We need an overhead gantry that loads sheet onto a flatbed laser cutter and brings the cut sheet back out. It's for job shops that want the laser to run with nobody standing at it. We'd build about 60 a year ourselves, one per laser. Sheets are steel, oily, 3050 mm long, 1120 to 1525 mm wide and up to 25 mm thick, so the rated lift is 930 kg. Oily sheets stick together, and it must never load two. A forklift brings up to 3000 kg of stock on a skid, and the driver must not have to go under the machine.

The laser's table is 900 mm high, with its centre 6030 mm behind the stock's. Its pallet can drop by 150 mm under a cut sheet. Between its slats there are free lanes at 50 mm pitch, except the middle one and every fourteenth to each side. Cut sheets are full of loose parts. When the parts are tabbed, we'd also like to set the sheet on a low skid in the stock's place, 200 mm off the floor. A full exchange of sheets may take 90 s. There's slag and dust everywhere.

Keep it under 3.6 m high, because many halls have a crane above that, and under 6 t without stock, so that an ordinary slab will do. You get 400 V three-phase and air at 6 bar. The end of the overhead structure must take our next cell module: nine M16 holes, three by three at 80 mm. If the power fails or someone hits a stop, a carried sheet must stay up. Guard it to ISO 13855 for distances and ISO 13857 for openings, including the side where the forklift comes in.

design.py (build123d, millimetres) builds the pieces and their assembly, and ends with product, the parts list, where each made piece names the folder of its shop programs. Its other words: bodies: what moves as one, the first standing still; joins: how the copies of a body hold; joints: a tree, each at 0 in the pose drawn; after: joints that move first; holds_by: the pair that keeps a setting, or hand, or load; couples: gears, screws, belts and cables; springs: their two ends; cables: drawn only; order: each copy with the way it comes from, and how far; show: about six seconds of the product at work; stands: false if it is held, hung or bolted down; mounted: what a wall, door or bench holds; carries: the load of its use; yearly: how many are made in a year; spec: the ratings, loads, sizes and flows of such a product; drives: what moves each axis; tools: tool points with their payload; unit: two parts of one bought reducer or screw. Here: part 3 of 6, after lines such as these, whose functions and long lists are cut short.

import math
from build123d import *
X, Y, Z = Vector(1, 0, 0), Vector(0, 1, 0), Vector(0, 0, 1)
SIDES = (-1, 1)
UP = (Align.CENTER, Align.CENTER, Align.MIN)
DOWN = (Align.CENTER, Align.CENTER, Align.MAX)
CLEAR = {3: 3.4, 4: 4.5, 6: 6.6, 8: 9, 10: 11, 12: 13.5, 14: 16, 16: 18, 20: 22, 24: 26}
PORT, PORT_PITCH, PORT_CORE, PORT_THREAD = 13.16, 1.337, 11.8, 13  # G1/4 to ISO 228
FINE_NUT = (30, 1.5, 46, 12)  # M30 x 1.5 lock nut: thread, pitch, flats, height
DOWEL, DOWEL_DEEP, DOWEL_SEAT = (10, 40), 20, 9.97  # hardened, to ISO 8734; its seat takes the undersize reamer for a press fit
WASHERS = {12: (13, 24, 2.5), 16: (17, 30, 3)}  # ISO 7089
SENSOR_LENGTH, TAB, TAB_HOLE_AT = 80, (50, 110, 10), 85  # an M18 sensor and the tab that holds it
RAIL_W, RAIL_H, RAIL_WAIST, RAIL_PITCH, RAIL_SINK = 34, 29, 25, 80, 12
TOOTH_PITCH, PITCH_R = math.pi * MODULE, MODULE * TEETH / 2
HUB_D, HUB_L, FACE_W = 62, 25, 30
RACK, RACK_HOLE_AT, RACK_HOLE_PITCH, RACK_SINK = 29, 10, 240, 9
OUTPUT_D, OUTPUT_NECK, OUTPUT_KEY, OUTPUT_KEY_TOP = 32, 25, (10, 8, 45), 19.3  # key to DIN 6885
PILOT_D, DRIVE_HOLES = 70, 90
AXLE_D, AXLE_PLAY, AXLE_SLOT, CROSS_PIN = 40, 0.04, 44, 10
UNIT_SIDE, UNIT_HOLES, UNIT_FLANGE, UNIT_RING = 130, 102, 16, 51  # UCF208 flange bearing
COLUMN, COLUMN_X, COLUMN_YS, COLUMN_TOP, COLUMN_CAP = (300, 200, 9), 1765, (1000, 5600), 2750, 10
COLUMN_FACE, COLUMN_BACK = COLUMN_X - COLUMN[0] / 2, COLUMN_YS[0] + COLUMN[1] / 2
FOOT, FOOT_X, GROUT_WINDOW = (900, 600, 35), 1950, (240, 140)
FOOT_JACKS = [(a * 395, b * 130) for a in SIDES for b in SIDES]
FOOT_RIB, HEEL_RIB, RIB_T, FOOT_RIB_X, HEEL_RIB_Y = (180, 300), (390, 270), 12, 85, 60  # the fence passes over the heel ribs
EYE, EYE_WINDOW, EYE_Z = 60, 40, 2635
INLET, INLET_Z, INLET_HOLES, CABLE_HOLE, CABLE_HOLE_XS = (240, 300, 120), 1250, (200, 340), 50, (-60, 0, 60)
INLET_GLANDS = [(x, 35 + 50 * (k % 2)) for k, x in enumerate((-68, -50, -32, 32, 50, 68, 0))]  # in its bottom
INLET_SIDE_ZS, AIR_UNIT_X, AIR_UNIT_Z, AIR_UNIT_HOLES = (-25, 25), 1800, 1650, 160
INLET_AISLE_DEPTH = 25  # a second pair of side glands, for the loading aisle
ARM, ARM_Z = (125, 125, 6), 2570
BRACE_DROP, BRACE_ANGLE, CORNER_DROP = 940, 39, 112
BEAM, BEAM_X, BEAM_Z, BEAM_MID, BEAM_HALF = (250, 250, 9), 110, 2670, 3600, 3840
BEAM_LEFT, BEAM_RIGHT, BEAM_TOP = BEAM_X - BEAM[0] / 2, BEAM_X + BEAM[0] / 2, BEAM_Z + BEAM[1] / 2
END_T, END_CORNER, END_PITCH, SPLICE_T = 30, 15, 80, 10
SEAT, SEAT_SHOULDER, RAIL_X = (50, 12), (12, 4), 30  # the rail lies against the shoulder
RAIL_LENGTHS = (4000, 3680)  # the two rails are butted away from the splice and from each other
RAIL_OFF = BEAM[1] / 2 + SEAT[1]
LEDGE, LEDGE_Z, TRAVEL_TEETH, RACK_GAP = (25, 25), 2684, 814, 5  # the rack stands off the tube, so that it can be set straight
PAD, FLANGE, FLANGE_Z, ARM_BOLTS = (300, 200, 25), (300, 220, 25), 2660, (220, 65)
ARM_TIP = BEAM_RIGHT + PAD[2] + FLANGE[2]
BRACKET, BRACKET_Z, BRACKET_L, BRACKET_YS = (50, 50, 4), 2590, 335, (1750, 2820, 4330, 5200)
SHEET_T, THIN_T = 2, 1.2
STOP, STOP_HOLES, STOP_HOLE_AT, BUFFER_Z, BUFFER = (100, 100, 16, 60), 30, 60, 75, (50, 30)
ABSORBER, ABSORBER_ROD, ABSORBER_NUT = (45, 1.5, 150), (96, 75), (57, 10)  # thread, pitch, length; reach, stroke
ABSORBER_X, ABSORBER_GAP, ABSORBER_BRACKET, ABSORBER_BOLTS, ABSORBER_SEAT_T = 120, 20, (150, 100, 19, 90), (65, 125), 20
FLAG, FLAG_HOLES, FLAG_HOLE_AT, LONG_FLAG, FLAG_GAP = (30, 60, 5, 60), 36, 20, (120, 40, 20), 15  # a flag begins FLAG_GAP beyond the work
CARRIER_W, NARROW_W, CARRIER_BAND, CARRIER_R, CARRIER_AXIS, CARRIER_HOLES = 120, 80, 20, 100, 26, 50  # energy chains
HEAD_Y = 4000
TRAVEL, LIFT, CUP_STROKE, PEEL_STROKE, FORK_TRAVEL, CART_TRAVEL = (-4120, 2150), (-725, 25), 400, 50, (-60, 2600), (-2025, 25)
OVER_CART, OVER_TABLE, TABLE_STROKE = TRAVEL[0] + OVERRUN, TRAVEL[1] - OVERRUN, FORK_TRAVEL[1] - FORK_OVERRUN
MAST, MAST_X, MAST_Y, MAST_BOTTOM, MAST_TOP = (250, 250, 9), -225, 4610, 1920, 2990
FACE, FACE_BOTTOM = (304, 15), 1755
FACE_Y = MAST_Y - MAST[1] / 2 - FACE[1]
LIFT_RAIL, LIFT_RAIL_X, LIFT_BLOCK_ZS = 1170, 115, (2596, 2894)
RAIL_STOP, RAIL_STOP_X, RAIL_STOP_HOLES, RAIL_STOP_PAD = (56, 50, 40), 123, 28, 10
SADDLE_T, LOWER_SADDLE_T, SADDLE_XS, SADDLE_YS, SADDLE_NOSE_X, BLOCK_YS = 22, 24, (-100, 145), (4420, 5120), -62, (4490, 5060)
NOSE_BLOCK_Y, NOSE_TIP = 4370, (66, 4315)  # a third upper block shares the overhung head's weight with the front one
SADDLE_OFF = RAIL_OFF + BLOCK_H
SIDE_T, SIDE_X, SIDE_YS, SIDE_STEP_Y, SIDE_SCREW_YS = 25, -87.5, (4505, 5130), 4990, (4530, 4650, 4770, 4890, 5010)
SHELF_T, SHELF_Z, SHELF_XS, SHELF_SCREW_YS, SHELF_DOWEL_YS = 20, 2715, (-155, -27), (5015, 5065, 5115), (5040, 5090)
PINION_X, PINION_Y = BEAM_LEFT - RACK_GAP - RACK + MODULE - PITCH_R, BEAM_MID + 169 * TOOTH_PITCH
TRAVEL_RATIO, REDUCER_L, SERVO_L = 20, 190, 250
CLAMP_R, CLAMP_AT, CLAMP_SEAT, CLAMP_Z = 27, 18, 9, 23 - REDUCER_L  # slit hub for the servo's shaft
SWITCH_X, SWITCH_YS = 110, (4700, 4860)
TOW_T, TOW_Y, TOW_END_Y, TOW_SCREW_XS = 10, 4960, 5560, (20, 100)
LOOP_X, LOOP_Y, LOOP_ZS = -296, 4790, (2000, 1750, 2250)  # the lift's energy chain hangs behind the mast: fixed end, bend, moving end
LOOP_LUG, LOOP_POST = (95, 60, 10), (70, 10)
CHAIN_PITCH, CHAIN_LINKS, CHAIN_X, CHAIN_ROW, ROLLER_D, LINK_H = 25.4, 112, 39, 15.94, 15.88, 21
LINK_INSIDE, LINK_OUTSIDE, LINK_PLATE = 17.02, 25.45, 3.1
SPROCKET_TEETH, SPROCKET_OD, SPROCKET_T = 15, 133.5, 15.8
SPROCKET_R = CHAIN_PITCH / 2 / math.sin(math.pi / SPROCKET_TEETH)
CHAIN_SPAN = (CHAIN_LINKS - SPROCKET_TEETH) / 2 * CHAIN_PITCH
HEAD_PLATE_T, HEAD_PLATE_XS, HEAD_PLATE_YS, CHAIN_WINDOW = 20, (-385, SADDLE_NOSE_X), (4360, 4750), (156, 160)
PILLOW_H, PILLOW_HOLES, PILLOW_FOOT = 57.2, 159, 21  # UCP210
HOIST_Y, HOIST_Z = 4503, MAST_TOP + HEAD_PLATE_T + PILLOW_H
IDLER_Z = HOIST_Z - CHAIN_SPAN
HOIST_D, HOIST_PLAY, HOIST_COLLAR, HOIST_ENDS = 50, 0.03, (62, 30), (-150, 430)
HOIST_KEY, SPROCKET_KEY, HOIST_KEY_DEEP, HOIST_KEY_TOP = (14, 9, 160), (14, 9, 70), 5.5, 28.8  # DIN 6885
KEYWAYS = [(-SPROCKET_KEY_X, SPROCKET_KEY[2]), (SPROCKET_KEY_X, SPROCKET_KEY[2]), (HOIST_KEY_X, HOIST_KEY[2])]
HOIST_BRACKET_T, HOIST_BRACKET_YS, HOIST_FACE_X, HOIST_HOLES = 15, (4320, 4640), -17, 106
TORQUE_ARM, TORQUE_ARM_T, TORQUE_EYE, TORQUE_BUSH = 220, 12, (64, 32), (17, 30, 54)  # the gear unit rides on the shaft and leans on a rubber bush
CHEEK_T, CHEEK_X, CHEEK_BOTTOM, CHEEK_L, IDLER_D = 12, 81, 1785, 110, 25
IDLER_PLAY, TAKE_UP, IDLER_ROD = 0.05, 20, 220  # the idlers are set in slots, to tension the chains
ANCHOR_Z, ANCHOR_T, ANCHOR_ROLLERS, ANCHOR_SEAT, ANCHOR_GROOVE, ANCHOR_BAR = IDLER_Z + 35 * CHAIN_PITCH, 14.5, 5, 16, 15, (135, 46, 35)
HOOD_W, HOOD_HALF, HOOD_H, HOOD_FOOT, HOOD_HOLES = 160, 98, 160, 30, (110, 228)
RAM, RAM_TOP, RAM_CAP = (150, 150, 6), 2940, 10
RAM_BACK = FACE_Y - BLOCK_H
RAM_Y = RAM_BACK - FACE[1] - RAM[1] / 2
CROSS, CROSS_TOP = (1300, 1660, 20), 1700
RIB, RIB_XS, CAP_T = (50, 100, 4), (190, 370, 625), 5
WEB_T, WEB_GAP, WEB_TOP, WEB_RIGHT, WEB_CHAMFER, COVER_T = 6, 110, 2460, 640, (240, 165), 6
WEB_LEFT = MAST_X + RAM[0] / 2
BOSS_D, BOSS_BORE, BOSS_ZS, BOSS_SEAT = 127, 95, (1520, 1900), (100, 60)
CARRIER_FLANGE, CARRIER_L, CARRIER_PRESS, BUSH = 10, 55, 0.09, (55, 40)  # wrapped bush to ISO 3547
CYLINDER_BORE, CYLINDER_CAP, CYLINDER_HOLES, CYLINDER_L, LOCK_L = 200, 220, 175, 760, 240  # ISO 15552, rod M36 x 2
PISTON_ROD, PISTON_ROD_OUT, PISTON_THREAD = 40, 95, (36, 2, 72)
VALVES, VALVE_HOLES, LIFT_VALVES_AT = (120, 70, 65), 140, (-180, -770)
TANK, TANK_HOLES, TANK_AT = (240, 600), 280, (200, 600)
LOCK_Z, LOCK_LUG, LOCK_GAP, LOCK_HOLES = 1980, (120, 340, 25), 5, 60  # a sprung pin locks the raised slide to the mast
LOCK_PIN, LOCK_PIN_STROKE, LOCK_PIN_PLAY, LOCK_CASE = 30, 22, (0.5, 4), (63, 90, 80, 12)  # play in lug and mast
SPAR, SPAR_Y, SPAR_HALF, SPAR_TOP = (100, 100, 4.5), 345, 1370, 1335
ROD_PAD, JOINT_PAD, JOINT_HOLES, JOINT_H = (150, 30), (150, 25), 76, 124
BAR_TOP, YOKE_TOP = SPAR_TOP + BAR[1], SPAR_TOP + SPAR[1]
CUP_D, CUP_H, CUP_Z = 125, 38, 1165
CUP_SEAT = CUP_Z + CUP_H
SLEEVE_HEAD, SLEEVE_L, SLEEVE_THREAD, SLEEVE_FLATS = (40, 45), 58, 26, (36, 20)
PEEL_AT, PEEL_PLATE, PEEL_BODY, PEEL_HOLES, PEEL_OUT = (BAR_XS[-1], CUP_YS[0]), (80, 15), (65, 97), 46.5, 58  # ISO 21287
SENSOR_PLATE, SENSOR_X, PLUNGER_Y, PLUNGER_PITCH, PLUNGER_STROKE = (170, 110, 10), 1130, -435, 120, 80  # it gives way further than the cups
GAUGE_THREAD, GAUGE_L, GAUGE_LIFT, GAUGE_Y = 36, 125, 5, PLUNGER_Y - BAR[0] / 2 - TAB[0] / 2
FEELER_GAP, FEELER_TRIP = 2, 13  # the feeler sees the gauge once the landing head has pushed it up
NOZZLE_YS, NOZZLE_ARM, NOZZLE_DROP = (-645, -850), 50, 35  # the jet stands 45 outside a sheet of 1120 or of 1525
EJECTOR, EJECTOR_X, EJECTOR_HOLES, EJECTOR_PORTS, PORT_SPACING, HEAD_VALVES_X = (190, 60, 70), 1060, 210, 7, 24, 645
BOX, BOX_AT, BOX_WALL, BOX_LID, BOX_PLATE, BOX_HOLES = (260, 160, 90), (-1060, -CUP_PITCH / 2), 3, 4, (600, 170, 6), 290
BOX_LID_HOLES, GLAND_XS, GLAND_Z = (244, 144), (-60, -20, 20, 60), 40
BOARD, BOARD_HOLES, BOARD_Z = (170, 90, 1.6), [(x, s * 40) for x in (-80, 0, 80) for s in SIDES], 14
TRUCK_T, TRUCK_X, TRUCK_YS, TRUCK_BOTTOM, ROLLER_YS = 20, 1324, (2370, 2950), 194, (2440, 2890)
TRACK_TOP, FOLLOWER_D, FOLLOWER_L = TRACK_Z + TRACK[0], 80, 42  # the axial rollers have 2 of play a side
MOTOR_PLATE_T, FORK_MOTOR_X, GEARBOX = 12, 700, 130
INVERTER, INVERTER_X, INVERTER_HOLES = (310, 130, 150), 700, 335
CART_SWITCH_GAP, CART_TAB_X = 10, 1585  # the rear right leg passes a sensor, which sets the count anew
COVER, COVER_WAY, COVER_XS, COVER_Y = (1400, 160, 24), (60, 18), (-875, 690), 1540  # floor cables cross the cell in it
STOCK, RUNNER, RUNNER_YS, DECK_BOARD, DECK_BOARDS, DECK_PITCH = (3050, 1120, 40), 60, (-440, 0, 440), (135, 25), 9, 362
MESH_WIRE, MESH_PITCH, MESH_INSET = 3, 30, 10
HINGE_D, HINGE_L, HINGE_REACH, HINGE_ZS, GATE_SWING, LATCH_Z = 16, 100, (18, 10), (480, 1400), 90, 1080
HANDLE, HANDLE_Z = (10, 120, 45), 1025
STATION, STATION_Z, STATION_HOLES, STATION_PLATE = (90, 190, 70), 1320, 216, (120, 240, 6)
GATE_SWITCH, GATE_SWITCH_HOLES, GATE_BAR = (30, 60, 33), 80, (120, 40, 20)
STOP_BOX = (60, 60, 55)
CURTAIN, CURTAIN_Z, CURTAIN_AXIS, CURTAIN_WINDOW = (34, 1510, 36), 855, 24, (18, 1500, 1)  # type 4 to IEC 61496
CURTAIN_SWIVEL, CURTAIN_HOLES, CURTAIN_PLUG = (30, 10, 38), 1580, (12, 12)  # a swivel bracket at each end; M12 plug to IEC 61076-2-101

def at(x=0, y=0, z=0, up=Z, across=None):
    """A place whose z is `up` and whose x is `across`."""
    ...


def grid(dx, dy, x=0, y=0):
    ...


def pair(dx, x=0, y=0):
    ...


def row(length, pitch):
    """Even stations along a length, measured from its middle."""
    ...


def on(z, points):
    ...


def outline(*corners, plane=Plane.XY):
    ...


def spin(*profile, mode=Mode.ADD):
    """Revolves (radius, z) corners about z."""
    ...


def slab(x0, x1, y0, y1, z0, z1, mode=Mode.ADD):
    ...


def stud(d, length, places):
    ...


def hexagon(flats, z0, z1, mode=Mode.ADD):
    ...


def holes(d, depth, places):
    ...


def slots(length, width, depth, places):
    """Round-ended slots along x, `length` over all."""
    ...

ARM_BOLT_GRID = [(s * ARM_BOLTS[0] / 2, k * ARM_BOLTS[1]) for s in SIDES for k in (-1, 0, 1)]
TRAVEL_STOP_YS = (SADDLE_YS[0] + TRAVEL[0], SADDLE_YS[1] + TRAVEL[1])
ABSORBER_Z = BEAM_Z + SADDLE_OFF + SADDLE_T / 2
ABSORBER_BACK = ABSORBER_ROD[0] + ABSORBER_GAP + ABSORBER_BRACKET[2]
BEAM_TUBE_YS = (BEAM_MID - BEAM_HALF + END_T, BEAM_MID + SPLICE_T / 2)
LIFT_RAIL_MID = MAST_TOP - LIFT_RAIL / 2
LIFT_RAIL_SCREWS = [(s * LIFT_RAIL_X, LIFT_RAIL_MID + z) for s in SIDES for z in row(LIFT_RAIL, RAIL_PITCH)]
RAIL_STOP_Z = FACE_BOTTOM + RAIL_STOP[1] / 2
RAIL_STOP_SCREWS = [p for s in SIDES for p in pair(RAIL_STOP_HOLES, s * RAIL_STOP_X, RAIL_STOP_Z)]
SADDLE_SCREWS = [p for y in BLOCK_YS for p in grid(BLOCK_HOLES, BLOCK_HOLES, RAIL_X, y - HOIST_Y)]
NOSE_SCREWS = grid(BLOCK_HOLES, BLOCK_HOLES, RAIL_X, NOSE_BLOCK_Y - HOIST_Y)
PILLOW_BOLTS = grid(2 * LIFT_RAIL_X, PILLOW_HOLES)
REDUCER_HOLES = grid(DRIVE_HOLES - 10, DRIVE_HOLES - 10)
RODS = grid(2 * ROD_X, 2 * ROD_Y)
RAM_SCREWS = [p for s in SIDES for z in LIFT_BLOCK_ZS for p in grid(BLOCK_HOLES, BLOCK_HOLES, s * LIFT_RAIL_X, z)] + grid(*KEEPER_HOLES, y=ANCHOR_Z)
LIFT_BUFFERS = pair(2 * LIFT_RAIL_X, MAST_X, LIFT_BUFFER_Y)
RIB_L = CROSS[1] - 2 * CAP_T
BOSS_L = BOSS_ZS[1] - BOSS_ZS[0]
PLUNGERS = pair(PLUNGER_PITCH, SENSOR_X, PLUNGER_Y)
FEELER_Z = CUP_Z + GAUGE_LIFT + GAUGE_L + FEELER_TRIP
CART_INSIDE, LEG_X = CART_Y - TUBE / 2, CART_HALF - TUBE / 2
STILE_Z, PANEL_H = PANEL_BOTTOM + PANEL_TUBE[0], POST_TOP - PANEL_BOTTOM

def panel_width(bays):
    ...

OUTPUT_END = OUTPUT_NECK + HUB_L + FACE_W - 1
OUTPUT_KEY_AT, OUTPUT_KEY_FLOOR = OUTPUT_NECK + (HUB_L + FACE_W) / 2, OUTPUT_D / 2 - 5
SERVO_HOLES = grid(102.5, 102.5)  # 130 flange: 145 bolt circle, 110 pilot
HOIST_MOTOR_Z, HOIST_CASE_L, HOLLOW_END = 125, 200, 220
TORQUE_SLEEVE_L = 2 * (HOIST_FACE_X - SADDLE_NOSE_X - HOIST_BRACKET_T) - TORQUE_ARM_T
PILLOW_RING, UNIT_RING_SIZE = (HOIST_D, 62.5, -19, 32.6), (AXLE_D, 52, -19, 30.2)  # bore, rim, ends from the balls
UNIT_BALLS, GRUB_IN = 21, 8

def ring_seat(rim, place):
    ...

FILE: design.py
def make_pillow_block():
    with BuildPart() as housing:
        with BuildSketch():
            RectangleRounded(206, 60, 18)
        extrude(amount=PILLOW_FOOT)
        with BuildSketch(Plane.XZ):
            with Locations((0, PILLOW_H)):
                Circle(57)
            Polygon((-62, 10), (62, 10), (56, PILLOW_H), (-56, PILLOW_H), align=None)
        extrude(amount=18.5, both=True)
        ring_seat(PILLOW_RING[1], at(0, 0, PILLOW_H, Y))
        slots(25, 20, PILLOW_FOOT, on(PILLOW_FOOT, pair(PILLOW_HOLES)))
    return housing.part


def make_flange_bearing():
    with BuildPart() as housing:
        with BuildSketch():
            RectangleRounded(UNIT_SIDE, UNIT_SIDE, (UNIT_SIDE - UNIT_HOLES) / 2)
        extrude(amount=UNIT_FLANGE)
        spin((0, UNIT_FLANGE), (50, UNIT_FLANGE), (46, 36), (0, 36))
        ring_seat(UNIT_RING_SIZE[1], at(0, 0, UNIT_BALLS))
        holes(CLEAR[14], UNIT_FLANGE, on(UNIT_FLANGE, grid(UNIT_HOLES, UNIT_HOLES)))
    return housing.part


def make_duplex_sprocket(bore, length, keyed):
    """A tooth gap points along x; z = 0 faces the middle of the hoist."""
    seat, first = 0.505 * ROLLER_D + 0.05, CHAIN_X - CHAIN_ROW - (HOIST_COLLAR[1] / 2 if keyed else 0)
    with BuildSketch() as teeth:
        Circle(SPROCKET_OD / 2)
        with PolarLocations(SPROCKET_R, SPROCKET_TEETH):
            Circle(seat, mode=Mode.SUBTRACT)
            Polygon((-3, -0.92 * seat), (8, -seat - 4.5), (8, seat + 4.5), (-3, 0.92 * seat), align=None, mode=Mode.SUBTRACT)
    with BuildPart() as sprocket:
        Cylinder(46, first + 2 * CHAIN_ROW + 18, align=UP)
        Cylinder(HOIST_COLLAR[0] / 2 + 3, length, align=UP)
        for z in (first, first + 2 * CHAIN_ROW):
            extrude(teeth.sketch.moved(at(0, 0, z - SPROCKET_T / 2)), SPROCKET_T)
        holes(bore, length, [at(0, 0, length)])
        if keyed:
            slab(0, HOIST_KEY_TOP, -HOIST_KEY[0] / 2, HOIST_KEY[0] / 2, 0, length, Mode.SUBTRACT)
    return sprocket.part


def chain_pins():
    """Round the loop, from the top of the sprocket at the origin to the idler at x = CHAIN_SPAN and back."""
    run, wrap = CHAIN_SPAN / CHAIN_PITCH, SPROCKET_TEETH / 2
    half = [Vector(s * CHAIN_PITCH, SPROCKET_R) if s < run else Vector(CHAIN_SPAN, 0) + Vector(0, SPROCKET_R).rotate(Axis.Z, (run - s) * 180 / wrap) for s in range(CHAIN_LINKS // 2)]
    return half + [Vector(CHAIN_SPAN, 0) - p for p in half]


def make_chain():
    def plates(middles):
        with BuildSketch(*(Plane.XY.offset(z - LINK_PLATE / 2) for z in middles)) as sketch:
            SlotCenterToCenter(CHAIN_PITCH, LINK_H)
        extrude(sketch.sketch, LINK_PLATE)

    edge = CHAIN_ROW + LINK_OUTSIDE / 2
    with BuildPart() as inner:
        plates([s * CHAIN_ROW + k * (LINK_INSIDE + LINK_PLATE) / 2 for s in SIDES for k in SIDES])
        stud(ROLLER_D, 2 * edge, on(-edge, pair(CHAIN_PITCH)))
    with BuildPart() as outer:
        plates([edge + LINK_PLATE / 2])
    pins = chain_pins()
    links = [at(*((p + q) / 2), Z, q - p) for p, q in zip(pins, pins[1:] + pins[:1])]
    sides = (at(), at(0, 0, -2 * edge - LINK_PLATE))
    return Part([inner.part.solid().moved(p) for p in links[::2]] + [outer.part.solid().moved(p * side) for p in links[1::2] for side in sides])


PISTON_TOP, JOINT_THREAD = CYLINDER_L - 60, 56


def make_cylinder():
    """Front cap with rod lock at z = 0, ports toward -y."""
    half = CYLINDER_CAP / 2
    with BuildPart() as case:
        for z0, z1 in ((0, 20), (20, LOCK_L - 70), (LOCK_L - 60, LOCK_L), (PISTON_TOP, CYLINDER_L)):
            with BuildSketch(Plane.XY.offset(z0)):
                RectangleRounded(CYLINDER_CAP, CYLINDER_CAP, 12)
            extrude(amount=z1 - z0)
        Cylinder(half - 5, CYLINDER_L, align=UP)
        stud(16, PISTON_TOP, on(0, grid(CYLINDER_HOLES, CYLINDER_HOLES)))  # tie rods
        Cylinder(37.5, 50, align=DOWN)
        stud(110, 20, [at(0, -half, 85, -Y)])  # lock release
        for z in (LOCK_L - 30, CYLINDER_L - 30):  # ports with check valves
            stud(32, 25, [at(0, -half, z, -Y)])
        for z in (LOCK_L + 60, PISTON_TOP - 40):  # reed switches
            slab(-8, 8, -half - 8, 10 - half, z - 20, z + 20)
        holes(CYLINDER_BORE, CUP_STROKE + 60, [at(0, 0, PISTON_TOP)])
        holes(PISTON_ROD + 0.1, PISTON_TOP + 50, [at(0, 0, PISTON_TOP)])
        holes(16, 28, [at(x, y, 0, -Z) for x, y in grid(CYLINDER_HOLES, CYLINDER_HOLES)])
    return case.part


def make_piston_rod():
    (d, _, length), r, piston = PISTON_THREAD, PISTON_ROD / 2, CYLINDER_BORE / 2 - 0.05
    with BuildPart() as rod:
        spin((0, -PISTON_ROD_OUT - length), (d / 2, -PISTON_ROD_OUT - length), (d / 2, -PISTON_ROD_OUT), (r, -PISTON_ROD_OUT), (r, PISTON_TOP - 60), (piston, PISTON_TOP - 60), (piston, PISTON_TOP), (0, PISTON_TOP))
    return rod.part


def make_floating_joint():
    with BuildPart() as joint:
        spin((0, 0), (68, 0), (68, 15), (40, 15), (40, 85), (28, 97), (0, 97))
        hexagon(55, 97, JOINT_H)
        holes(PISTON_THREAD[0], JOINT_THREAD, [at(0, 0, JOINT_H)])
        holes(CLEAR[12], 15, on(15, grid(JOINT_HOLES, JOINT_HOLES)))
    return joint.part


def ears(apart, d, width, t, turn=X):
    """Fixing lugs of a unit that stands on z = 0."""
    place = at(0, 0, 0, Z, turn)
    with Locations(place):
        Box(apart + 2.6 * d, width, t, align=UP)
    holes(CLEAR[d], t, [place * p for p in on(t, pair(apart))])


EAR_T = 6


def make_valve_island():
    w, depth, h = VALVES
    with BuildPart() as island:
        Box(w, depth, h / 2, align=UP)
        with Locations(*((x, 0) for x in row(w, w / 3))):
            Box(w / 3 - 8, depth + 30, h, align=UP)
        ears(VALVE_HOLES, 6, 30, EAR_T)
    return island.part


def make_tank():
    r, h = TANK[0] / 2, TANK[1]
    with BuildPart() as tank:
        Cylinder(r, h, align=UP)
        fillet(tank.edges().sort_by(Axis.Z)[-1], 0.7 * r)
        stud(30, h + 15, [at()])
        ears(TANK_HOLES, 10, 60, EAR_T)
    return tank.part


def make_cup():
    r = CUP_D / 2
    with BuildPart() as cup:
        spin((3, 9.5), (PORT / 2, 9.5), (PORT / 2, 0), (18, 0), (18, -12), (r - 18, -18), (r - 14, -26), (r, 1.5 - CUP_H), (r, -CUP_H), (r - 4, -CUP_H), (r - 20, -29), (3, -29))
    return cup.part


ELBOW_AXIS, ELBOW_REACH = 15.5, 23.5


def make_elbow():
    with BuildPart() as elbow:
        Cylinder(PORT / 2, 7, align=DOWN)
        hexagon(16, 0, 5.5)
        slab(-7.5, 7.5, -7.5, 7.5, 5.5, ELBOW_AXIS + 7.5)
        stud(14, ELBOW_REACH, [at(0, 0, ELBOW_AXIS, X)])
        holes(5.6, 7 + ELBOW_AXIS, [at(0, 0, ELBOW_AXIS)])
        holes(5.6, ELBOW_REACH, [at(ELBOW_REACH, 0, ELBOW_AXIS, X)])
    return elbow.part


def make_peel_cylinder():
    side, length = PEEL_BODY
    with BuildPart() as case:
        with BuildSketch():
            RectangleRounded(side, side, 6)
        extrude(amount=length)
        holes(50, PEEL_STROKE + 15, [at(0, 0, 30 + PEEL_STROKE)])
        holes(16.1, 15, [at(0, 0, 15)])
        holes(6.8, length, on(length, grid(PEEL_HOLES, PEEL_HOLES)))
    return case.part


def make_peel_rod():
    with BuildPart() as rod:
        spin((0, -PEEL_OUT), (8, -PEEL_OUT), (8, 15), (24.95, 15), (24.95, 30), (0, 30))
        holes(10, 16, [at(0, 0, -PEEL_OUT, -Z)])
    return rod.part


def make_probe(d, length):
    """Threaded barrel; the sensing face is z = 0."""
    with BuildPart() as probe:
        spin((0, 0), (d / 2 - 1, 0), (d / 2, 1), (d / 2, length - 10), (d / 2 - 2, length - 10), (d / 2 - 2, length), (0, length))
    return probe.part


def make_nozzle():
    with BuildPart() as nozzle:
        stud(PORT, 22, [at()])
        hexagon(17, -8, 0)
        Cylinder(5, NOZZLE_DROP - 4, align=DOWN)
        slab(-4, 40, -12, 12, -NOZZLE_DROP, 7 - NOZZLE_DROP)  # flat jet
    return nozzle.part


def make_ejector():
    w, depth, h = EJECTOR
    with BuildPart() as ejector:
        Box(w, depth, h, align=UP)
        chamfer(ejector.edges().filter_by(Axis.X).group_by(Axis.Z)[-1], 8)
        stud(14, 10, on(h, [(x, 0) for x in row(EJECTOR_PORTS * PORT_SPACING, PORT_SPACING)]))
        ears(EJECTOR_HOLES, 6, 30, EAR_T)
    return ejector.part


BOX_GLANDS = [at(x, s * BOX[1] / 2, GLAND_Z, s * Y) for s in SIDES for x in GLAND_XS]


def make_junction_box():
    w, depth, h = BOX
    with BuildPart() as box:
        with BuildSketch():
            RectangleRounded(w, depth, 6)
        extrude(amount=h)
        ears(BOX_HOLES, 6, 60, EAR_T)  # outside the gasket
        slab(BOX_WALL - w / 2, w / 2 - BOX_WALL, BOX_WALL - depth / 2, depth / 2 - BOX_WALL, BOX_WALL, h, Mode.SUBTRACT)
        stud(13, h, on(0, grid(*BOX_LID_HOLES)))
        stud(7, BOARD_Z, on(0, BOARD_HOLES))
        holes(4, 14, on(h, grid(*BOX_LID_HOLES)))
        holes(3, 9, on(BOARD_Z, BOARD_HOLES))
        holes(16, BOX_WALL, BOX_GLANDS)
    return box.part

def make_box_lid():
    with BuildPart() as lid:
        with BuildSketch():
            RectangleRounded(BOX[0], BOX[1], 6)
        extrude(amount=BOX_LID)
        holes(CLEAR[4], BOX_LID, on(BOX_LID, grid(*BOX_LID_HOLES)))
    return lid.part


def make_gland():
    with BuildPart() as gland:
        spin((0, -8), (8, -8), (8, 0), (9.5, 0), (9.5, 18), (7, 22), (0, 22))
        hexagon(20, 0, 5)
        holes(10, 30, [at(0, 0, 22)])
    return gland.part


def make_inlet_box():
    w, h, depth = INLET
    with BuildPart() as box:
        Box(w, h, depth, align=UP)
        fillet(box.edges().filter_by(Axis.Z), 6)
        slab(-w / 2, w / 2, -INLET_HOLES[1] / 2 - 12, INLET_HOLES[1] / 2 + 12, 0, EAR_T)
        slab(3 - w / 2 + 6, w / 2 - 9, -h / 2 + 9, h / 2 - 9, 0, depth - 3, Mode.SUBTRACT)
        with Locations(*((x, 0, depth) for x in CABLE_HOLE_XS)):
            Box(43, 120, 28, align=UP)  # keyed 24-pole sockets for the cabinet's cables
        stud(26, 20, [at(x, -h / 2, z, -Y) for x, z in INLET_GLANDS] + [at(-w / 2, y, z, -X) for y in INLET_SIDE_ZS for z in (depth / 2, INLET_AISLE_DEPTH)])  # glands
        holes(CLEAR[6], EAR_T, on(EAR_T, grid(*INLET_HOLES)))
    return box.part


def make_cable_cover():
    (length, w, h), (way_w, way_h) = COVER, COVER_WAY
    with BuildPart() as cover:
        extrude(outline((-w / 2, 0), (w / 2, 0), (w / 2, 3), (way_w / 2 + 6, h), (-way_w / 2 - 6, h), (-w / 2, 3), plane=Plane.YZ), length / 2, both=True)
        Box(length, way_w, way_h, align=UP, mode=Mode.SUBTRACT)
    return cover.part


def make_energy_chain_end(width):
    half = width / 2
    with BuildPart() as end:
        slab(-half, half, -30, 30, 0, 4)
        with BuildSketch(Plane.YZ.offset(half - 4), Plane.YZ.offset(-half)):
            with Locations((0, CARRIER_AXIS - 2)):
                RectangleRounded(60, 2 * CARRIER_AXIS - 8, 1)
        extrude(amount=4)
        holes(CLEAR[6], 4, on(4, pair(CARRIER_HOLES)))
    return end.part


def make_air_unit():
    with BuildPart() as unit:
        slab(-65, 65, -30, 30, 0, 80)
        stud(52, 150, [at(s * 33, 30, 45, -Y) for s in SIDES])  # filter bowls
        stud(44, 70, [at(-33, 30, 45, Y)])  # regulator knob
        stud(50, 20, [at(-33, 0, 80)])  # gauge
        ears(AIR_UNIT_HOLES, 6, 40, EAR_T)
    return unit.part


def make_cam_follower():
    r = FOLLOWER_D / 2
    with BuildPart() as follower:
        spin((0, -36), (15, -36), (15, -TRUCK_T), (14.98, -TRUCK_T), (14.98, 0), (25, 0), (25, 5), (r, 5), (r, 37), (r - 2, 39), (15, 39), (12, FOLLOWER_L), (0, FOLLOWER_L))
    return follower.part


def make_inverter():
    w, h, depth = INVERTER
    with BuildPart() as inverter:
        Box(w, h, depth - 15, align=UP)
        with Locations(*((x, -15) for x in row(w, w / 14))):
            Box(6, h - 30, depth, align=UP)  # cooling ribs
        slab(-w / 2, w / 2, h / 2 - 30, h / 2, 0, depth)
        ears(INVERTER_HOLES, 6, 60, EAR_T)
    return inverter.part


def make_skid():
    with BuildPart() as skid:
        with Locations(*((0, y) for y in RUNNER_YS)):
            Box(STOCK[0], RUNNER, RUNNER, align=UP)
        with Locations(*((x, 0, RUNNER) for x in row(DECK_BOARDS * DECK_PITCH, DECK_PITCH))):
            Box(DECK_BOARD[0], STOCK[1], DECK_BOARD[1], align=UP)
    return skid.part


def make_stock():
    with BuildPart() as stock:
        Box(*STOCK, align=UP)
    return stock.part


def make_mesh(bays):
    w, h = panel_width(bays) - 2 * MESH_INSET, PANEL_H - 2 * MESH_INSET
    with BuildPart() as upright:
        Box(MESH_WIRE, h, MESH_WIRE, align=UP)
    with BuildPart() as level:
        Box(w, MESH_WIRE, MESH_WIRE, align=UP)
    return Part([upright.part.solid().moved(at(x)) for x in row(w, MESH_PITCH)] + [level.part.solid().moved(at(0, y, MESH_WIRE)) for y in row(h, MESH_PITCH)])


def make_hinge_half(reach, pin):
    with BuildPart() as half:
        Cylinder(HINGE_D / 2, HINGE_L / 2, align=UP)
        slab(0, reach, -4, 4, 0, HINGE_L / 2)
        if pin:
            Cylinder(5, 0.85 * HINGE_L, align=UP)
        else:
            holes(10.1, 0.4 * HINGE_L, [at(up=-Z)])
    return half.part


def make_gate_switch():
    with BuildPart() as switch:
        Box(*GATE_SWITCH, align=UP)
        ears(GATE_SWITCH_HOLES, 4, GATE_SWITCH[0], EAR_T, Y)
    return switch.part


def make_station():
    with BuildPart() as station:
        Box(*STATION, align=UP)
        fillet(station.edges().filter_by(Axis.Z), 6)
        stud(22, 10, on(STATION[2], grid(40, 40, y=30)))  # request (of the gate, or of the cart), reset, start and stop buttons
        ears(STATION_HOLES, 6, 40, EAR_T, Y)
    return station.part


def make_stop_box():
    with BuildPart() as box:
        Box(*STOP_BOX, align=UP)
        fillet(box.edges().filter_by(Axis.Z), 6)
        ears(GATE_SWITCH_HOLES, 4, 30, EAR_T, Y)
    return box.part


def make_light_curtain():
    """Sender or receiver. It stands along y, with its plug at the -y end, and looks along z."""
    w, length, depth = CURTAIN
    with BuildPart() as curtain:
        with BuildSketch(Plane.XZ):
            with Locations((0, CURTAIN_AXIS)):
                RectangleRounded(w, depth, 4)
        extrude(amount=length / 2, both=True)
        with Locations((0, 0, CURTAIN_AXIS + depth / 2)):
            Box(*CURTAIN_WINDOW, align=DOWN, mode=Mode.SUBTRACT)
        with Locations(*((0, s * (length + CURTAIN_SWIVEL[1]) / 2) for s in SIDES)):
            Box(*CURTAIN_SWIVEL, align=UP)
        for s in SIDES:
            slab(-CURTAIN_SWIVEL[0] / 2, CURTAIN_SWIVEL[0] / 2, s * length / 2, s * (CURTAIN_HOLES / 2 + 10), 0, EAR_T)
        holes(CLEAR[6], EAR_T, [at(0, s * CURTAIN_HOLES / 2, EAR_T) for s in SIDES])
        stud(*CURTAIN_PLUG, [at(0, -length / 2 - CURTAIN_SWIVEL[1], CURTAIN_AXIS, -Y)])
    return curtain.part


def make_handle():
    """A bow of round bar; its ends stand on z = 0."""
    d, span, reach = HANDLE
    with BuildPart() as handle:
        with BuildLine(Plane.YZ) as bow:
            FilletPolyline((-span / 2, 0), (-span / 2, reach), (span / 2, reach), (span / 2, 0), radius=1.5 * d)
        with BuildSketch() as bar:
            with Locations((0, -span / 2)):
                Circle(d / 2)
        sweep(bar.sketch, bow.line)
    return handle.part


def make_stop_button():
    with BuildPart() as button:
        spin((0, 0), (14, 0), (14, 18), (20, 18), (20, 28), (12, 34), (0, 34))
    return button.part


# ---------------------------------------------------------------- places, joins and order of assembly

PLACES, PLACE_OF, BODIES, JOINS = {}, {}, {"frame": []}, []


def lay(body, piece, *places):
    """Adds copies of a piece to a body, and gives their names."""
    first = len(PLACES.setdefault(piece, [])) + 1
    names = [f"{piece}-{first + k}" for k in range(len(places))]
    PLACES[piece] += places
    PLACE_OF.update(zip(names, places))
    BODIES.setdefault(body, []).extend(names)
    return names


def layer(body):
    return lambda piece, *places: lay(body, piece, *places)


def every(piece):
    return [f"{piece}-{k + 1}" for k in range(len(PLACES[piece]))]


def copies(piece, shape):
    return [place * shape for place in PLACES[piece]]


def join(these, those, how="weld"):
    """Each of these with each of those."""
    JOINS.extend([a, b, how] for a in these for b in those)


def join_in_turn(these, those, how="weld"):
    """These are shared out evenly among those."""
    JOINS.extend([a, those[k * len(those) // len(these)], how] for k, a in enumerate(these))


def put(names, way=None, travel=300):
    return [{"put": names, **({} if way is None else {"from": list(way), "travel": travel})}]


def put_along(names, travel=60, way=1):
    """Each copy comes along its own z: a screw, a cap, a bearing."""
    ways = {}
    for name in names:
        ways.setdefault(tuple(round(v * way, 6) + 0.0 for v in Plane(PLACE_OF[name]).z_dir), []).append(name)
    return [step for line, some in ways.items() for step in put(some, line, travel)]


def one_by_one(names, travel):
    return [step for name in names for step in put_along([name], travel)]


def group(name, steps, way=None, travel=300):
    return [{"group": name, "steps": steps}] + put(["@" + name], way, travel)


def over(names, *offsets):
    """Places that are given in the coordinates of each copy."""
    return [PLACE_OF[name] * offset for name in names for offset in offsets]


def rivet_nuts(body, walls, places, d=6):
    """Shared out evenly among the pieces whose walls they are set in."""
    nuts = lay(body, f"Rivet nut M{d}", *places)
    join_in_turn(nuts, walls, "crimp")
    return put_along(nuts, 20)


def washered(body, d, screw, places, travel):
    washers = lay(body, f"Washer M{d}", *places)
    return put_along(washers, travel) + put_along(lay(body, screw, *over(washers, at(0, 0, WASHERS[d][2]))), travel)


def end_stops(x, ys, z, piece="Stop bracket", height=BUFFER_Z):
    """A bracket and buffer beyond each of two faces."""
    new = layer("frame")
    brackets = new(piece, *(at(x, y + s * BUFFER[1], z, s * X, s * Y) for s, y in zip(SIDES, ys)))
    screws = new("Screw M8x25", *over(brackets, *(at(STOP_HOLE_AT, STOP[2], s * STOP_HOLES / 2, Y) for s in SIDES)))
    buffers = new("Buffer", *over(brackets, at(0, height, 0, -X)))
    return [step for k in (0, 1) for step in group(brackets[k], put([brackets[k]]) + put_along([buffers[k]], 15), SIDES[k] * Y + Z, 150)] + one_by_one(screws, 900)


def shock_absorbers():
    """Each takes the loaded carriage at full speed, 290 J, and the drive's push over its stroke: 12 kN."""
    new, front = layer("frame"), ABSORBER_ROD[0] + ABSORBER_GAP
    brackets = new("Absorber bracket", *over(every("Absorber seat"), at(0, 0, ABSORBER_SEAT_T, -Y)))
    bolts = new("Bolt M16x35", *over(brackets, *(at(x, ABSORBER_BRACKET[2], 0, Y) for x in ABSORBER_BOLTS)))
    absorbers = new("Shock absorber", *(at(ABSORBER_X, y, ABSORBER_Z, s * Y) for s, y in zip(SIDES, TRAVEL_STOP_YS)))
    nuts = new("Absorber nut", *over(absorbers, at(0, 0, front, -Z), at(0, 0, ABSORBER_BACK)))
    return put(brackets, Z, 60) + put_along(bolts, 40) + put_along(absorbers, 150) + put_along(nuts, 130)


def keyed_pinion(body, output):
    """Key, pinion, washer and screw on a gear unit's output shaft."""
    new = layer(body)
    key = new("Output key", *over(output, at(OUTPUT_KEY_FLOOR, 0, OUTPUT_KEY_AT, X, Z)))
    pinion = new("Drive pinion", *over(output, at(0, 0, OUTPUT_NECK)))
    washer = new("End washer", *over(output, at(0, 0, OUTPUT_END + 1)))
    screw = new("Screw M12x30", *over(washer, at(0, 0, 6)))
    return put_along(key, 15) + put_along(pinion, 70) + put_along(washer, 20) + put_along(screw, 40)


def pinned(body, piece, *places):
    """Gears or wheels that slide onto a shaft and are cross-pinned."""
    hubs = lay(body, piece, *places)
    pins = lay(body, "Spring pin", *over(hubs, at(HUB_D / 2 - 1, 0, HUB_L / 2, X)))
    join_in_turn(pins, hubs, "press")
    return hubs, put_along(pins, 70)


def flange_bearings(fixed, turning, *places):
    housings = lay(fixed, "Flange bearing", *places)
    rings = lay(turning, "Flange bearing ring", *over(housings, at(0, 0, UNIT_BALLS)))
    grubs = lay(turning, "Set screw", *over(rings, at(0, (AXLE_D - AXLE_PLAY) / 2 + 6, UNIT_RING_SIZE[3] - GRUB_IN, Y)))
    bolts = lay(fixed, "Bolt M14x30", *over(housings, *on(UNIT_FLANGE, grid(UNIT_HOLES, UNIT_HOLES))))
    return list(zip(housings, rings)), one_by_one(bolts, 80) + put_along(grubs, 10)


def gearmotor(fixed, turning, name, plate):
    place = PLACE_OF[plate[0]] * at(-2 * PITCH_R, 0, MOTOR_PLATE_T, -Z, X)
    case = lay(fixed, name, place * at(0, 0, 0, Z, X))
    output = lay(turning, name + " shaft", place)
    screws = lay(fixed, "Screw M10x30", *over(case, *on(MOTOR_PLATE_T, grid(DRIVE_HOLES, DRIVE_HOLES))))
    return put(case + output, X, 100) + one_by_one(screws, 110) + keyed_pinion(turning, output)


def build_column(y):
    new, top = layer("frame"), FOOT[2]
    foot = new("Foot", at(FOOT_X, y))
    column = new("Column", at(COLUMN_X, y, top))
    ribs = [new("Foot rib", *(at(COLUMN_X + k * FOOT_RIB_X - s * RIB_T / 2, y + s * COLUMN[1] / 2, top, s * X, s * Y) for k in SIDES)) for s in SIDES]
    heels = new("Heel rib", *(at(COLUMN_FACE + COLUMN[0], y + s * HEEL_RIB_Y + RIB_T / 2, top, -Y) for s in SIDES))
    cap = new("Column cap", at(COLUMN_X, y, COLUMN_TOP - COLUMN_CAP))
    eye = new("Eye plate", at(COLUMN_X, y - COLUMN[1] / 2, EYE_Z, -Y))
    arm = new("Arm", at(ARM_TIP, y, ARM_Z + ARM[1] / 2, X))
    struts = [new(piece, at(COLUMN_FACE, y, ARM_Z - drop, -X.rotate(Axis.Y, slope), Z.rotate(Axis.Y, slope))) for piece, drop, slope in (("Corner brace", CORNER_DROP, 45), ("Brace", BRACE_DROP, BRACE_ANGLE))]
    flange = new("Arm flange", at(ARM_TIP - FLANGE[2], y, BEAM_Z, X))
    join(foot + cap + eye + arm, column)
    join(sum(ribs, heels), foot + column)
    join(sum(struts, []), arm + column)
    join(flange, arm)
    steps = put(foot) + put(column, Z) + put(ribs[0], -Y) + put(ribs[1], Y) + put(heels, X) + put(cap, Z) + put(eye, -Y) + put(arm, -X)
    steps += put(struts[0], -X - Z) + put(struts[1], -X - Z) + put(flange, -X)
    jacks = new("Bolt M20x60", *over(foot, *on(60, FOOT_JACKS)))
    wired = y == COLUMN_YS[0]
    if wired:
        tab = new("Switch tab", at(CART_TAB_X, CART_INSIDE, top + TAB_HOLE_AT, X))
        join(tab, foot)
        steps += put(tab, Z)
    steps += put_along(new("Grommet" if wired else "Blanking plug", *(at(COLUMN_X + x, y + COLUMN[1] / 2, INLET_Z, Y) for x in CABLE_HOLE_XS)), 20)
    if wired:
        steps += put(new("Edge guard", *over(cap, at())), Z, 20)
    return group(column[0], steps, Z) + put(new("Jack nut", *over(foot, *on(top, FOOT_JACKS))), Z, 30) + put_along(jacks, 70)


def build_beam():
    new, ends = layer("frame"), (BEAM_MID - BEAM_HALF, BEAM_MID)
    front, rear = (new(piece, at(BEAM_X, y, BEAM_Z, Y)) for piece, y in zip(("Front beam", "Rear beam"), BEAM_TUBE_YS))
    splice = new("Splice plate", at(BEAM_X, BEAM_MID - SPLICE_T / 2, BEAM_Z, Y))
    plates = new("End plate", *(at(BEAM_X, BEAM_MID + s * (BEAM_HALF - END_T), BEAM_Z, s * Y) for s in SIDES))
    seats = [new("Rail seat", *(at(RAIL_X, y + BEAM_HALF / 2, BEAM_Z + s * RAIL_OFF, s * Y, -X) for y in ends)) for s in SIDES]
    ledges = new("Rack ledge", *(at(BEAM_LEFT - LEDGE[0] / 2, y, LEDGE_Z + LEDGE[1] / 2, Y) for y in ends))
    pads = new("Beam pad", *(at(BEAM_RIGHT, y, BEAM_Z, X) for y in COLUMN_YS))
    brackets = new("Trough bracket", *(at(BEAM_RIGHT, y, BRACKET_Z, X) for y in BRACKET_YS))
    caps = new("Bracket cap", *over(brackets, at(0, 0, BRACKET_L)))
    flags = new("Long flag", *(at(SWITCH_X - LONG_FLAG[2] / 2, y + run + s * (FLAG_GAP + LONG_FLAG[0] / 2), BEAM_TOP + LONG_FLAG[1] / 2, X) for s, y, run in zip(SIDES, SWITCH_YS, (OVER_CART, OVER_TABLE))))
    stops = new("Absorber seat", *(at(ABSORBER_X, y + s * ABSORBER_BACK, BEAM_TOP, Z, -s * Y) for s, y in zip(SIDES, TRAVEL_STOP_YS)))
    join(splice, front + rear)
    join_in_turn(caps, brackets)
    for some in (plates, *seats, ledges, pads, brackets, flags, stops):
        join_in_turn(some, front + rear)
    steps = put(front) + put(splice, Y) + put(rear, Y) + put_along(plates) + put(stops, Z)
    for some, way in ((seats[0], -Z), (seats[1], Z), (ledges, -X)):
        steps += put(some[:1], way) + put(some[1:], way)
    steps = group("beam", steps + put(pads + brackets, X) + put(caps, X) + put(flags, Z), Z, 400)
    steps += put_along(new("Bolt M20x45", *over(every("Arm flange"), *on(FLANGE[2], ARM_BOLT_GRID))), 50)
    for s in SIDES:
        for piece, length, end in zip(("Travel rail", "Short travel rail"), RAIL_LENGTHS, (-s, s)):
            rail = new(piece, at(RAIL_X, BEAM_MID + end * (BEAM_HALF - length / 2), BEAM_Z + s * RAIL_OFF, s * Z, Y))
            steps += put_along(rail) + put_along(new("Screw M8x25", *over(rail, *on(RAIL_H - RAIL_SINK, [(x, 0) for x in row(length, RAIL_PITCH)]))), 40)
    rack = new("Travel rack", at(BEAM_LEFT - RACK_GAP, BEAM_MID, LEDGE_Z, -Z, -Y))
    screws = new("Screw M8x30", *over(rack, *on(RACK - RACK_SINK, [(x, RACK_HOLE_AT) for x in row(2 * BEAM_HALF, RACK_HOLE_PITCH)])))
    return steps + put(rack, -X) + put_along(screws, 45)


def build_carriage():
    new, upper = layer("carriage"), BEAM_Z + SADDLE_OFF
    blocks = new("Travel block", *(at(RAIL_X, y, BEAM_Z + s * RAIL_OFF, s * Z, Y) for s in SIDES for y in BLOCK_YS), at(RAIL_X, NOSE_BLOCK_Y, BEAM_Z + RAIL_OFF, Z, Y))
    mast = new("Mast", at(MAST_X, MAST_Y, MAST_BOTTOM))
    face = new("Mast face", at(MAST_X, FACE_Y + FACE[1], FACE_BOTTOM, -Y))
    cheeks = new("Idler cheek", *(at(MAST_X + x, HOIST_Y, IDLER_Z, X) for x in (-CHEEK_X - CHEEK_T, CHEEK_X)))
    side = new("Side plate", at(SIDE_X, HOIST_Y, BEAM_Z, X))
    saddle = new("Upper saddle", at(0, HOIST_Y, upper))
    head = new("Head plate", at(MAST_X, HOIST_Y, MAST_TOP))
    bracket = new("Hoist bracket", at(SADDLE_NOSE_X, HOIST_Y, HOIST_Z, X))
    lug = new("Loop lug", at(LOOP_X - CARRIER_AXIS - LOOP_LUG[2], MAST_Y + MAST[1] / 2, LOOP_ZS[0], X))
    join(face + side + saddle + head + cheeks + lug, mast)
    join(cheeks, face)
    join(saddle, side + bracket)
    join(head, bracket)
    steps = put(mast) + put(face, -Y) + put(cheeks, -Z) + put(side, X) + put(saddle, X) + put(head, Z) + put(bracket, X) + put(lug, Y)
    steps = put(blocks, Y, 3200) + group("mast", steps, Z, 1300)
    steps += put_along(new("Screw M8x35", *over(saddle, *on(SADDLE_T, SADDLE_SCREWS + NOSE_SCREWS))), 40)
    packer = new("Saddle packer", at(SIDE_X, HOIST_Y, BEAM_Z - SADDLE_OFF))
    lower = new("Lower saddle", at(0, HOIST_Y, BEAM_Z - SADDLE_OFF - LOWER_SADDLE_T))
    steps += put(packer, -Z, 30) + put(lower, -Z, 60) + put_along(new("Screw M8x35", *over(lower, *(at(x, y, 0, -Z) for x, y in SADDLE_SCREWS))), 40)
    steps += put_along(new("Screw M12x45", *(at(SIDE_X, y, BEAM_Z - SADDLE_OFF - LOWER_SADDLE_T, -Z) for y in SIDE_SCREW_YS)), 50)
    steps += put_along(new("Limit switch", *(at(SWITCH_X, y, BEAM_TOP + LONG_FLAG[1] + 3) for y in SWITCH_YS)), 70)
    steps += put_along(new("Switch nut", *(at(SWITCH_X, y, upper + SADDLE_T) for y in SWITCH_YS)), 40)
    tow = new("Tow plate", at(0, TOW_Y, upper + SADDLE_T))
    steps += put(tow, Z, 40) + put_along(new("Screw M10x30", *over(tow, *on(TOW_T, [(x, 0) for x in TOW_SCREW_XS]))), 35)

    shelf = new("Drive shelf", at(PINION_X, PINION_Y, SHELF_Z))
    flange = at(PINION_X, PINION_Y, SHELF_Z + SHELF_T, -Z)
    reducer, output, hub = new("Reducer", flange), lay("travel pinion", "Reducer output", flange), lay("travel rotor", "Reducer input", flange)
    motor = at(PINION_X, PINION_Y, SHELF_Z + SHELF_T + REDUCER_L)
    servo, rotor = new("Servo", motor), lay("travel rotor", "Servo rotor", motor)
    join(rotor, hub, "clamp")
    drive = put(shelf) + put(reducer + output + hub, Z, 100) + put_along(new("Screw M10x35", *over(reducer, *on(SHELF_T, REDUCER_HOLES))), 40)
    drive += keyed_pinion("travel pinion", output) + put(servo + rotor, Z, 70) + put_along(new("Screw M8x25", *over(servo, *on(12, SERVO_HOLES))), 30)
    drive += put_along(lay("travel rotor", "Screw M6x20", *over(hub, at(CLAMP_AT, CLAMP_SEAT, CLAMP_Z, Y))), 90)
    steps += group("travel drive", drive, -X, 200) + washered("carriage", 12, "Screw M12x40", [at(SIDE_X, y, SHELF_Z + SHELF_T) for y in SHELF_SCREW_YS], 45)
    dowels = new("Dowel", *(at(SIDE_X, y, SHELF_Z - DOWEL_DEEP) for y in SHELF_DOWEL_YS))
    join(dowels, side, "press")
    return steps + put_along(dowels, 45) + shock_absorbers()


def build_hoist():
    new, turning, deck = layer("carriage"), layer("hoist shaft"), MAST_TOP + HEAD_PLATE_T
    rails = new("Lift rail", *(at(MAST_X + s * LIFT_RAIL_X, FACE_Y, LIFT_RAIL_MID, -Y, Z) for s in SIDES))
    steps = put(rails, -Y, 100) + put_along(new("Screw M8x30", *(at(MAST_X + x, FACE_Y - RAIL_H + RAIL_SINK, z, -Y) for x, z in LIFT_RAIL_SCREWS)), 45)
    steps += put(lay("lift", "Lift block", *(at(MAST_X + s * LIFT_RAIL_X, FACE_Y, z, -Y, Z) for s in SIDES for z in LIFT_BLOCK_ZS)), -Z, 1300)
    stops = new("Rail stop", *(at(MAST_X + s * RAIL_STOP_X, FACE_Y, RAIL_STOP_Z, -Y) for s in SIDES))
    cushions = new("Stop cushion", *over(stops, at(0, RAIL_STOP[1] / 2, RAIL_STOP[2] / 2, Y)))
    join_in_turn(cushions, stops, "glue")
    for stop, cushion in zip(stops, cushions):
        steps += group(stop, put([stop]) + put([cushion], Z, 20), -Y, 60)
    steps += put_along(new("Screw M12x55", *(at(MAST_X + x, FACE_Y - RAIL_STOP[2], z, -Y) for x, z in RAIL_STOP_SCREWS)), 60)

    shaft = turning("Hoist shaft", at(MAST_X, HOIST_Y, HOIST_Z, X))
    seats = over(shaft, *(at(HOIST_D / 2 - HOIST_KEY_DEEP, 0, z, X, Z) for z, _ in KEYWAYS))
    keys = turning("Sprocket key", *seats[:2]) + turning("Hoist key", seats[2])
    sprockets = turning("Hoist sprocket", *(at(MAST_X + s * HOIST_COLLAR[1] / 2, HOIST_Y, HOIST_Z, s * X) for s in SIDES))
    pillows = new("Pillow block", *(at(MAST_X + s * LIFT_RAIL_X, HOIST_Y, deck, Z, Y) for s in SIDES))
    rings = turning("Pillow block ring", *(at(MAST_X + s * LIFT_RAIL_X, HOIST_Y, HOIST_Z, s * X, s * Y) for s in SIDES))
    grubs = turning("Set screw", *over(rings, at(0, (HOIST_D - HOIST_PLAY) / 2 + 6, PILLOW_RING[3] - GRUB_IN, Y)))
    built = put(shaft) + put_along(keys[:2], 20) + put_along(sprockets, 450)
    for s, pillow, ring in zip(SIDES, pillows, rings):
        built += put([pillow, ring], s * X, 400)
    steps += group("hoist shaft", built + put_along(grubs, 10) + put_along(keys[2:], 20), Z, 250)
    steps += washered("carriage", 16, "Bolt M16x40", [at(MAST_X + x, HOIST_Y + y, deck + PILLOW_FOOT) for x, y in PILLOW_BOLTS], 45)
    face = at(HOIST_FACE_X, HOIST_Y, HOIST_Z, X)
    case, bore, arm = new("Hoist gearmotor", face), turning("Hoist gearmotor shaft", face), new("Torque arm", face)
    bush, sleeve = (new(piece, face * at(-TORQUE_ARM, 0, -(length + TORQUE_ARM_T) / 2)) for piece, length in (("Torque bush", TORQUE_EYE[1]), ("Torque sleeve", TORQUE_SLEEVE_L)))
    screws = new("Screw M12x30", *over(arm, *(at(x, y, -TORQUE_ARM_T, -Z) for x, y in grid(HOIST_HOLES, HOIST_HOLES))))
    steps += group("hoist drive", put(case + bore) + put(arm + bush + sleeve, -X, 40) + put_along(screws, 35), X, 300)
    steps += washered("carriage", 16, "Bolt M16x70", over(sleeve, at(0, 0, TORQUE_SLEEVE_L)), 75)
    steps += put_along(turning("Set screw", *over(bore, at(0, (HOIST_D - HOIST_PLAY) / 2 + 6, HOLLOW_END - 9, Y))), 15)

    gap = Y.rotate(Axis.X, -180 / SPROCKET_TEETH)
    built = put(new("Idler axle", at(MAST_X, HOIST_Y, IDLER_Z, X)))
    for s, body in zip(SIDES, ("left idler", "right idler")):
        built += put(lay(body, "Idler sprocket", at(MAST_X + s * 0.1, HOIST_Y, IDLER_Z, s * X, gap)), s * X, 100)
    steps += group("idlers", built, -Z, 200) + put(new("Idler rod", at(MAST_X + IDLER_ROD / 2, HOIST_Y, IDLER_Z, X)), -X, 240)
    steps += washered("carriage", 12, "Nut M12", [at(MAST_X + s * (CHEEK_X + CHEEK_T), HOIST_Y, IDLER_Z, s * X) for s in SIDES], 30)
    steps += put(lay("lift", "Chain keeper", at(MAST_X, RAM_BACK, ANCHOR_Z, -Y)), -Y, 100)
    steps += [{"put": new("Chain", *(at(MAST_X + s * CHAIN_X, HOIST_Y, HOIST_Z, X, -Z) for s in SIDES)), "in_place": "threaded"}]
    hood = new("Chain hood", at(MAST_X - HOOD_W / 2, HOIST_Y, deck, X))
    return steps + put(hood, Z, 200) + put_along(new("Screw M6x12", *(at(MAST_X + x, HOIST_Y + y, deck + SHEET_T) for x, y in grid(*HOOD_HOLES))), 15)

def build_lift():
    new, under = layer("lift"), CROSS_TOP - CROSS[2]
    cross = new("Cross plate", at(0, HEAD_Y, under))
    ribs = new("Rib", *(at(s * x, HEAD_Y - RIB_L / 2, under - RIB[1] / 2, Y) for s in SIDES for x in RIB_XS))
    caps = new("Rib cap", *over(ribs, at(up=-Z), at(0, 0, RIB_L)))
    bosses = new("Boss", *(at(x, HEAD_Y + y, BOSS_ZS[0]) for x, y in RODS))
    ram = new("Ram", at(MAST_X, RAM_Y, CROSS_TOP))
    lid = new("Ram cap", at(MAST_X, RAM_Y, RAM_TOP - RAM_CAP))
    plate = new("Ram plate", at(MAST_X, RAM_BACK, CROSS_TOP, -Y))
    webs = new("Web", *(at(WEB_LEFT, RAM_Y + y, CROSS_TOP, -Y) for y in (-WEB_GAP / 2, WEB_GAP / 2 + WEB_T)))
    cover = new("Web cover", at(WEB_LEFT, RAM_Y + WEB_GAP / 2, CROSS_TOP, -Y))
    anchors = new("Chain anchor", *(at(MAST_X + s * CHAIN_X, RAM_BACK, ANCHOR_Z, Y, Z) for s in SIDES))
    lug = new("Lock lug", at(MAST_X + MAST[0] / 2 + LOCK_GAP, MAST_Y, LOCK_Z, X))
    post = new("Loop post", at(LOOP_X + 2 * CARRIER_R + CARRIER_AXIS, LOOP_Y, CROSS_TOP, X))
    join(ribs + bosses + ram + plate + webs + lug + post, cross)
    join_in_turn(caps, ribs)
    join(lid + plate + webs, ram)
    join(cover, webs)
    join(anchors, plate)
    steps = put(cross) + put(bosses, Z, 300) + put(ribs, -Z) + put_along(caps) + put(ram, Z) + put(lid, Z)
    steps += put(webs[:1], X) + put(cover, Y) + put(webs[1:], Y) + put(plate, Y) + put(anchors, Y) + put(lug + post, Z)
    carriers = new("Bush carrier", *over(bosses, at(), at(0, 0, BOSS_L, -Z)))
    bushes = new("Rod bush", *over(carriers, at(0, 0, CARRIER_L - BUSH[1] - 2)))
    join_in_turn(carriers, bosses, "press")
    join_in_turn(bushes, carriers, "press")
    for carrier, bush in zip(carriers, bushes):
        steps += group(carrier, put([carrier]) + put_along([bush]), -Plane(PLACE_OF[carrier]).z_dir, 80)
    place = at(0, HEAD_Y, CROSS_TOP)
    steps += put(new("Cylinder", place) + lay("cups", "Cylinder rod", place), Z, 200)
    steps += put_along(new("Screw M16x40", *(at(x, HEAD_Y + y, under, -Z) for x, y in grid(CYLINDER_HOLES, CYLINDER_HOLES))), 45)
    valves = new("Lift valves", at(LIFT_VALVES_AT[0], HEAD_Y + LIFT_VALVES_AT[1], CROSS_TOP))
    steps += put(valves + new("Buffer", *(at(x, HEAD_Y + y, CROSS_TOP) for x, y in LIFT_BUFFERS)), Z, 60) + put_along(new("Screw M6x16", *over(valves, *on(EAR_T, pair(VALVE_HOLES)))), 25)
    steps = [{"group": "lift slide", "steps": steps}, {"put": ["@lift slide"], "path": [[0, -55, 0], [0, 0, -320], [0, -900, 0]]}]
    steps += put_along(new("Screw M8x25", *(at(MAST_X + x, RAM_BACK - FACE[1], z, -Y) for x, z in RAM_SCREWS)), 30)
    place = PLACE_OF[lug[0]] * at(0, 0, LOCK_LUG[2])
    lock = new("Lock case", place)
    steps += put(lock + lay("lock pin", "Lock pin", place), X, 60) + put_along(new("Screw M8x30", *over(lock, *on(LOCK_CASE[3], grid(LOCK_HOLES, LOCK_HOLES)))), 35)
    tank = new("Air reservoir", at(TANK_AT[0], HEAD_Y + TANK_AT[1], CROSS_TOP))
    return steps + put(tank, Y + Z / 10, 400) + put_along(new("Screw M10x20", *over(tank, *on(EAR_T, pair(TANK_HOLES)))), 25)


def hose_way(x, y):
    """The elbow of a cup points toward its ejector."""
    return Vector(math.copysign(EJECTOR_X, x) - x, 0, 0).normalized()


def sprung_stems(body, stem, spring, spots):
    """Sleeves in a bar, and in each a stem that hangs on its nut, with its spring."""
    steps = put(lay("cups", "Stem sleeve", *on(BAR_TOP, spots)), Z, 70) + put(lay("cups", "Fine nut", *on(SPAR_TOP - FINE_NUT[3], spots)), -Z, 30)
    steps += put(lay(body, stem, *on(CUP_SEAT, spots)), Z, 250) + put(lay(body, "Stem nut", *on(BAR_TOP + SLEEVE_HEAD[1], spots)), Z, 45)
    return steps + put(lay("cups", spring, *on(CUP_SEAT, spots)), -Z, 130)


def build_plunger(tab):
    """Gauge and nozzle ride on a sprung plate; the feeler tells that it has been pushed up."""
    new, spots = layer("plunger"), [(x, HEAD_Y + y) for x, y in PLUNGERS]
    steps = sprung_stems("plunger", "Plunger stem", "Plunger spring", spots)
    under = CUP_SEAT - SENSOR_PLATE[2]
    steps += put(new("Sensor plate", at(SENSOR_X, HEAD_Y + PLUNGER_Y, under)), -Z, 30) + put_along(new("Screw M10x25", *(at(x, y, under, -Z) for x, y in spots)), 30)
    steps += put(new("Thickness gauge", at(SENSOR_X, HEAD_Y + GAUGE_Y, CUP_Z + GAUGE_LIFT)), Z, 70) + put(new("Gauge nut", at(SENSOR_X, HEAD_Y + GAUGE_Y, CUP_SEAT)), Z, 100)
    steps += put(new("Air nozzle", at(SENSOR_X, HEAD_Y + NOZZLE_YS[0], under, Z, Y)), -Z, 30)
    feeler = lay("cups", "Sheet feeler", at(SENSOR_X - GAUGE_THREAD / 2 - FEELER_GAP, HEAD_Y + GAUGE_Y, FEELER_Z, -X))
    return steps + put_along(feeler, 50) + put_along(lay("cups", "Switch nut", *over(tab, at(up=-Z))), 50)
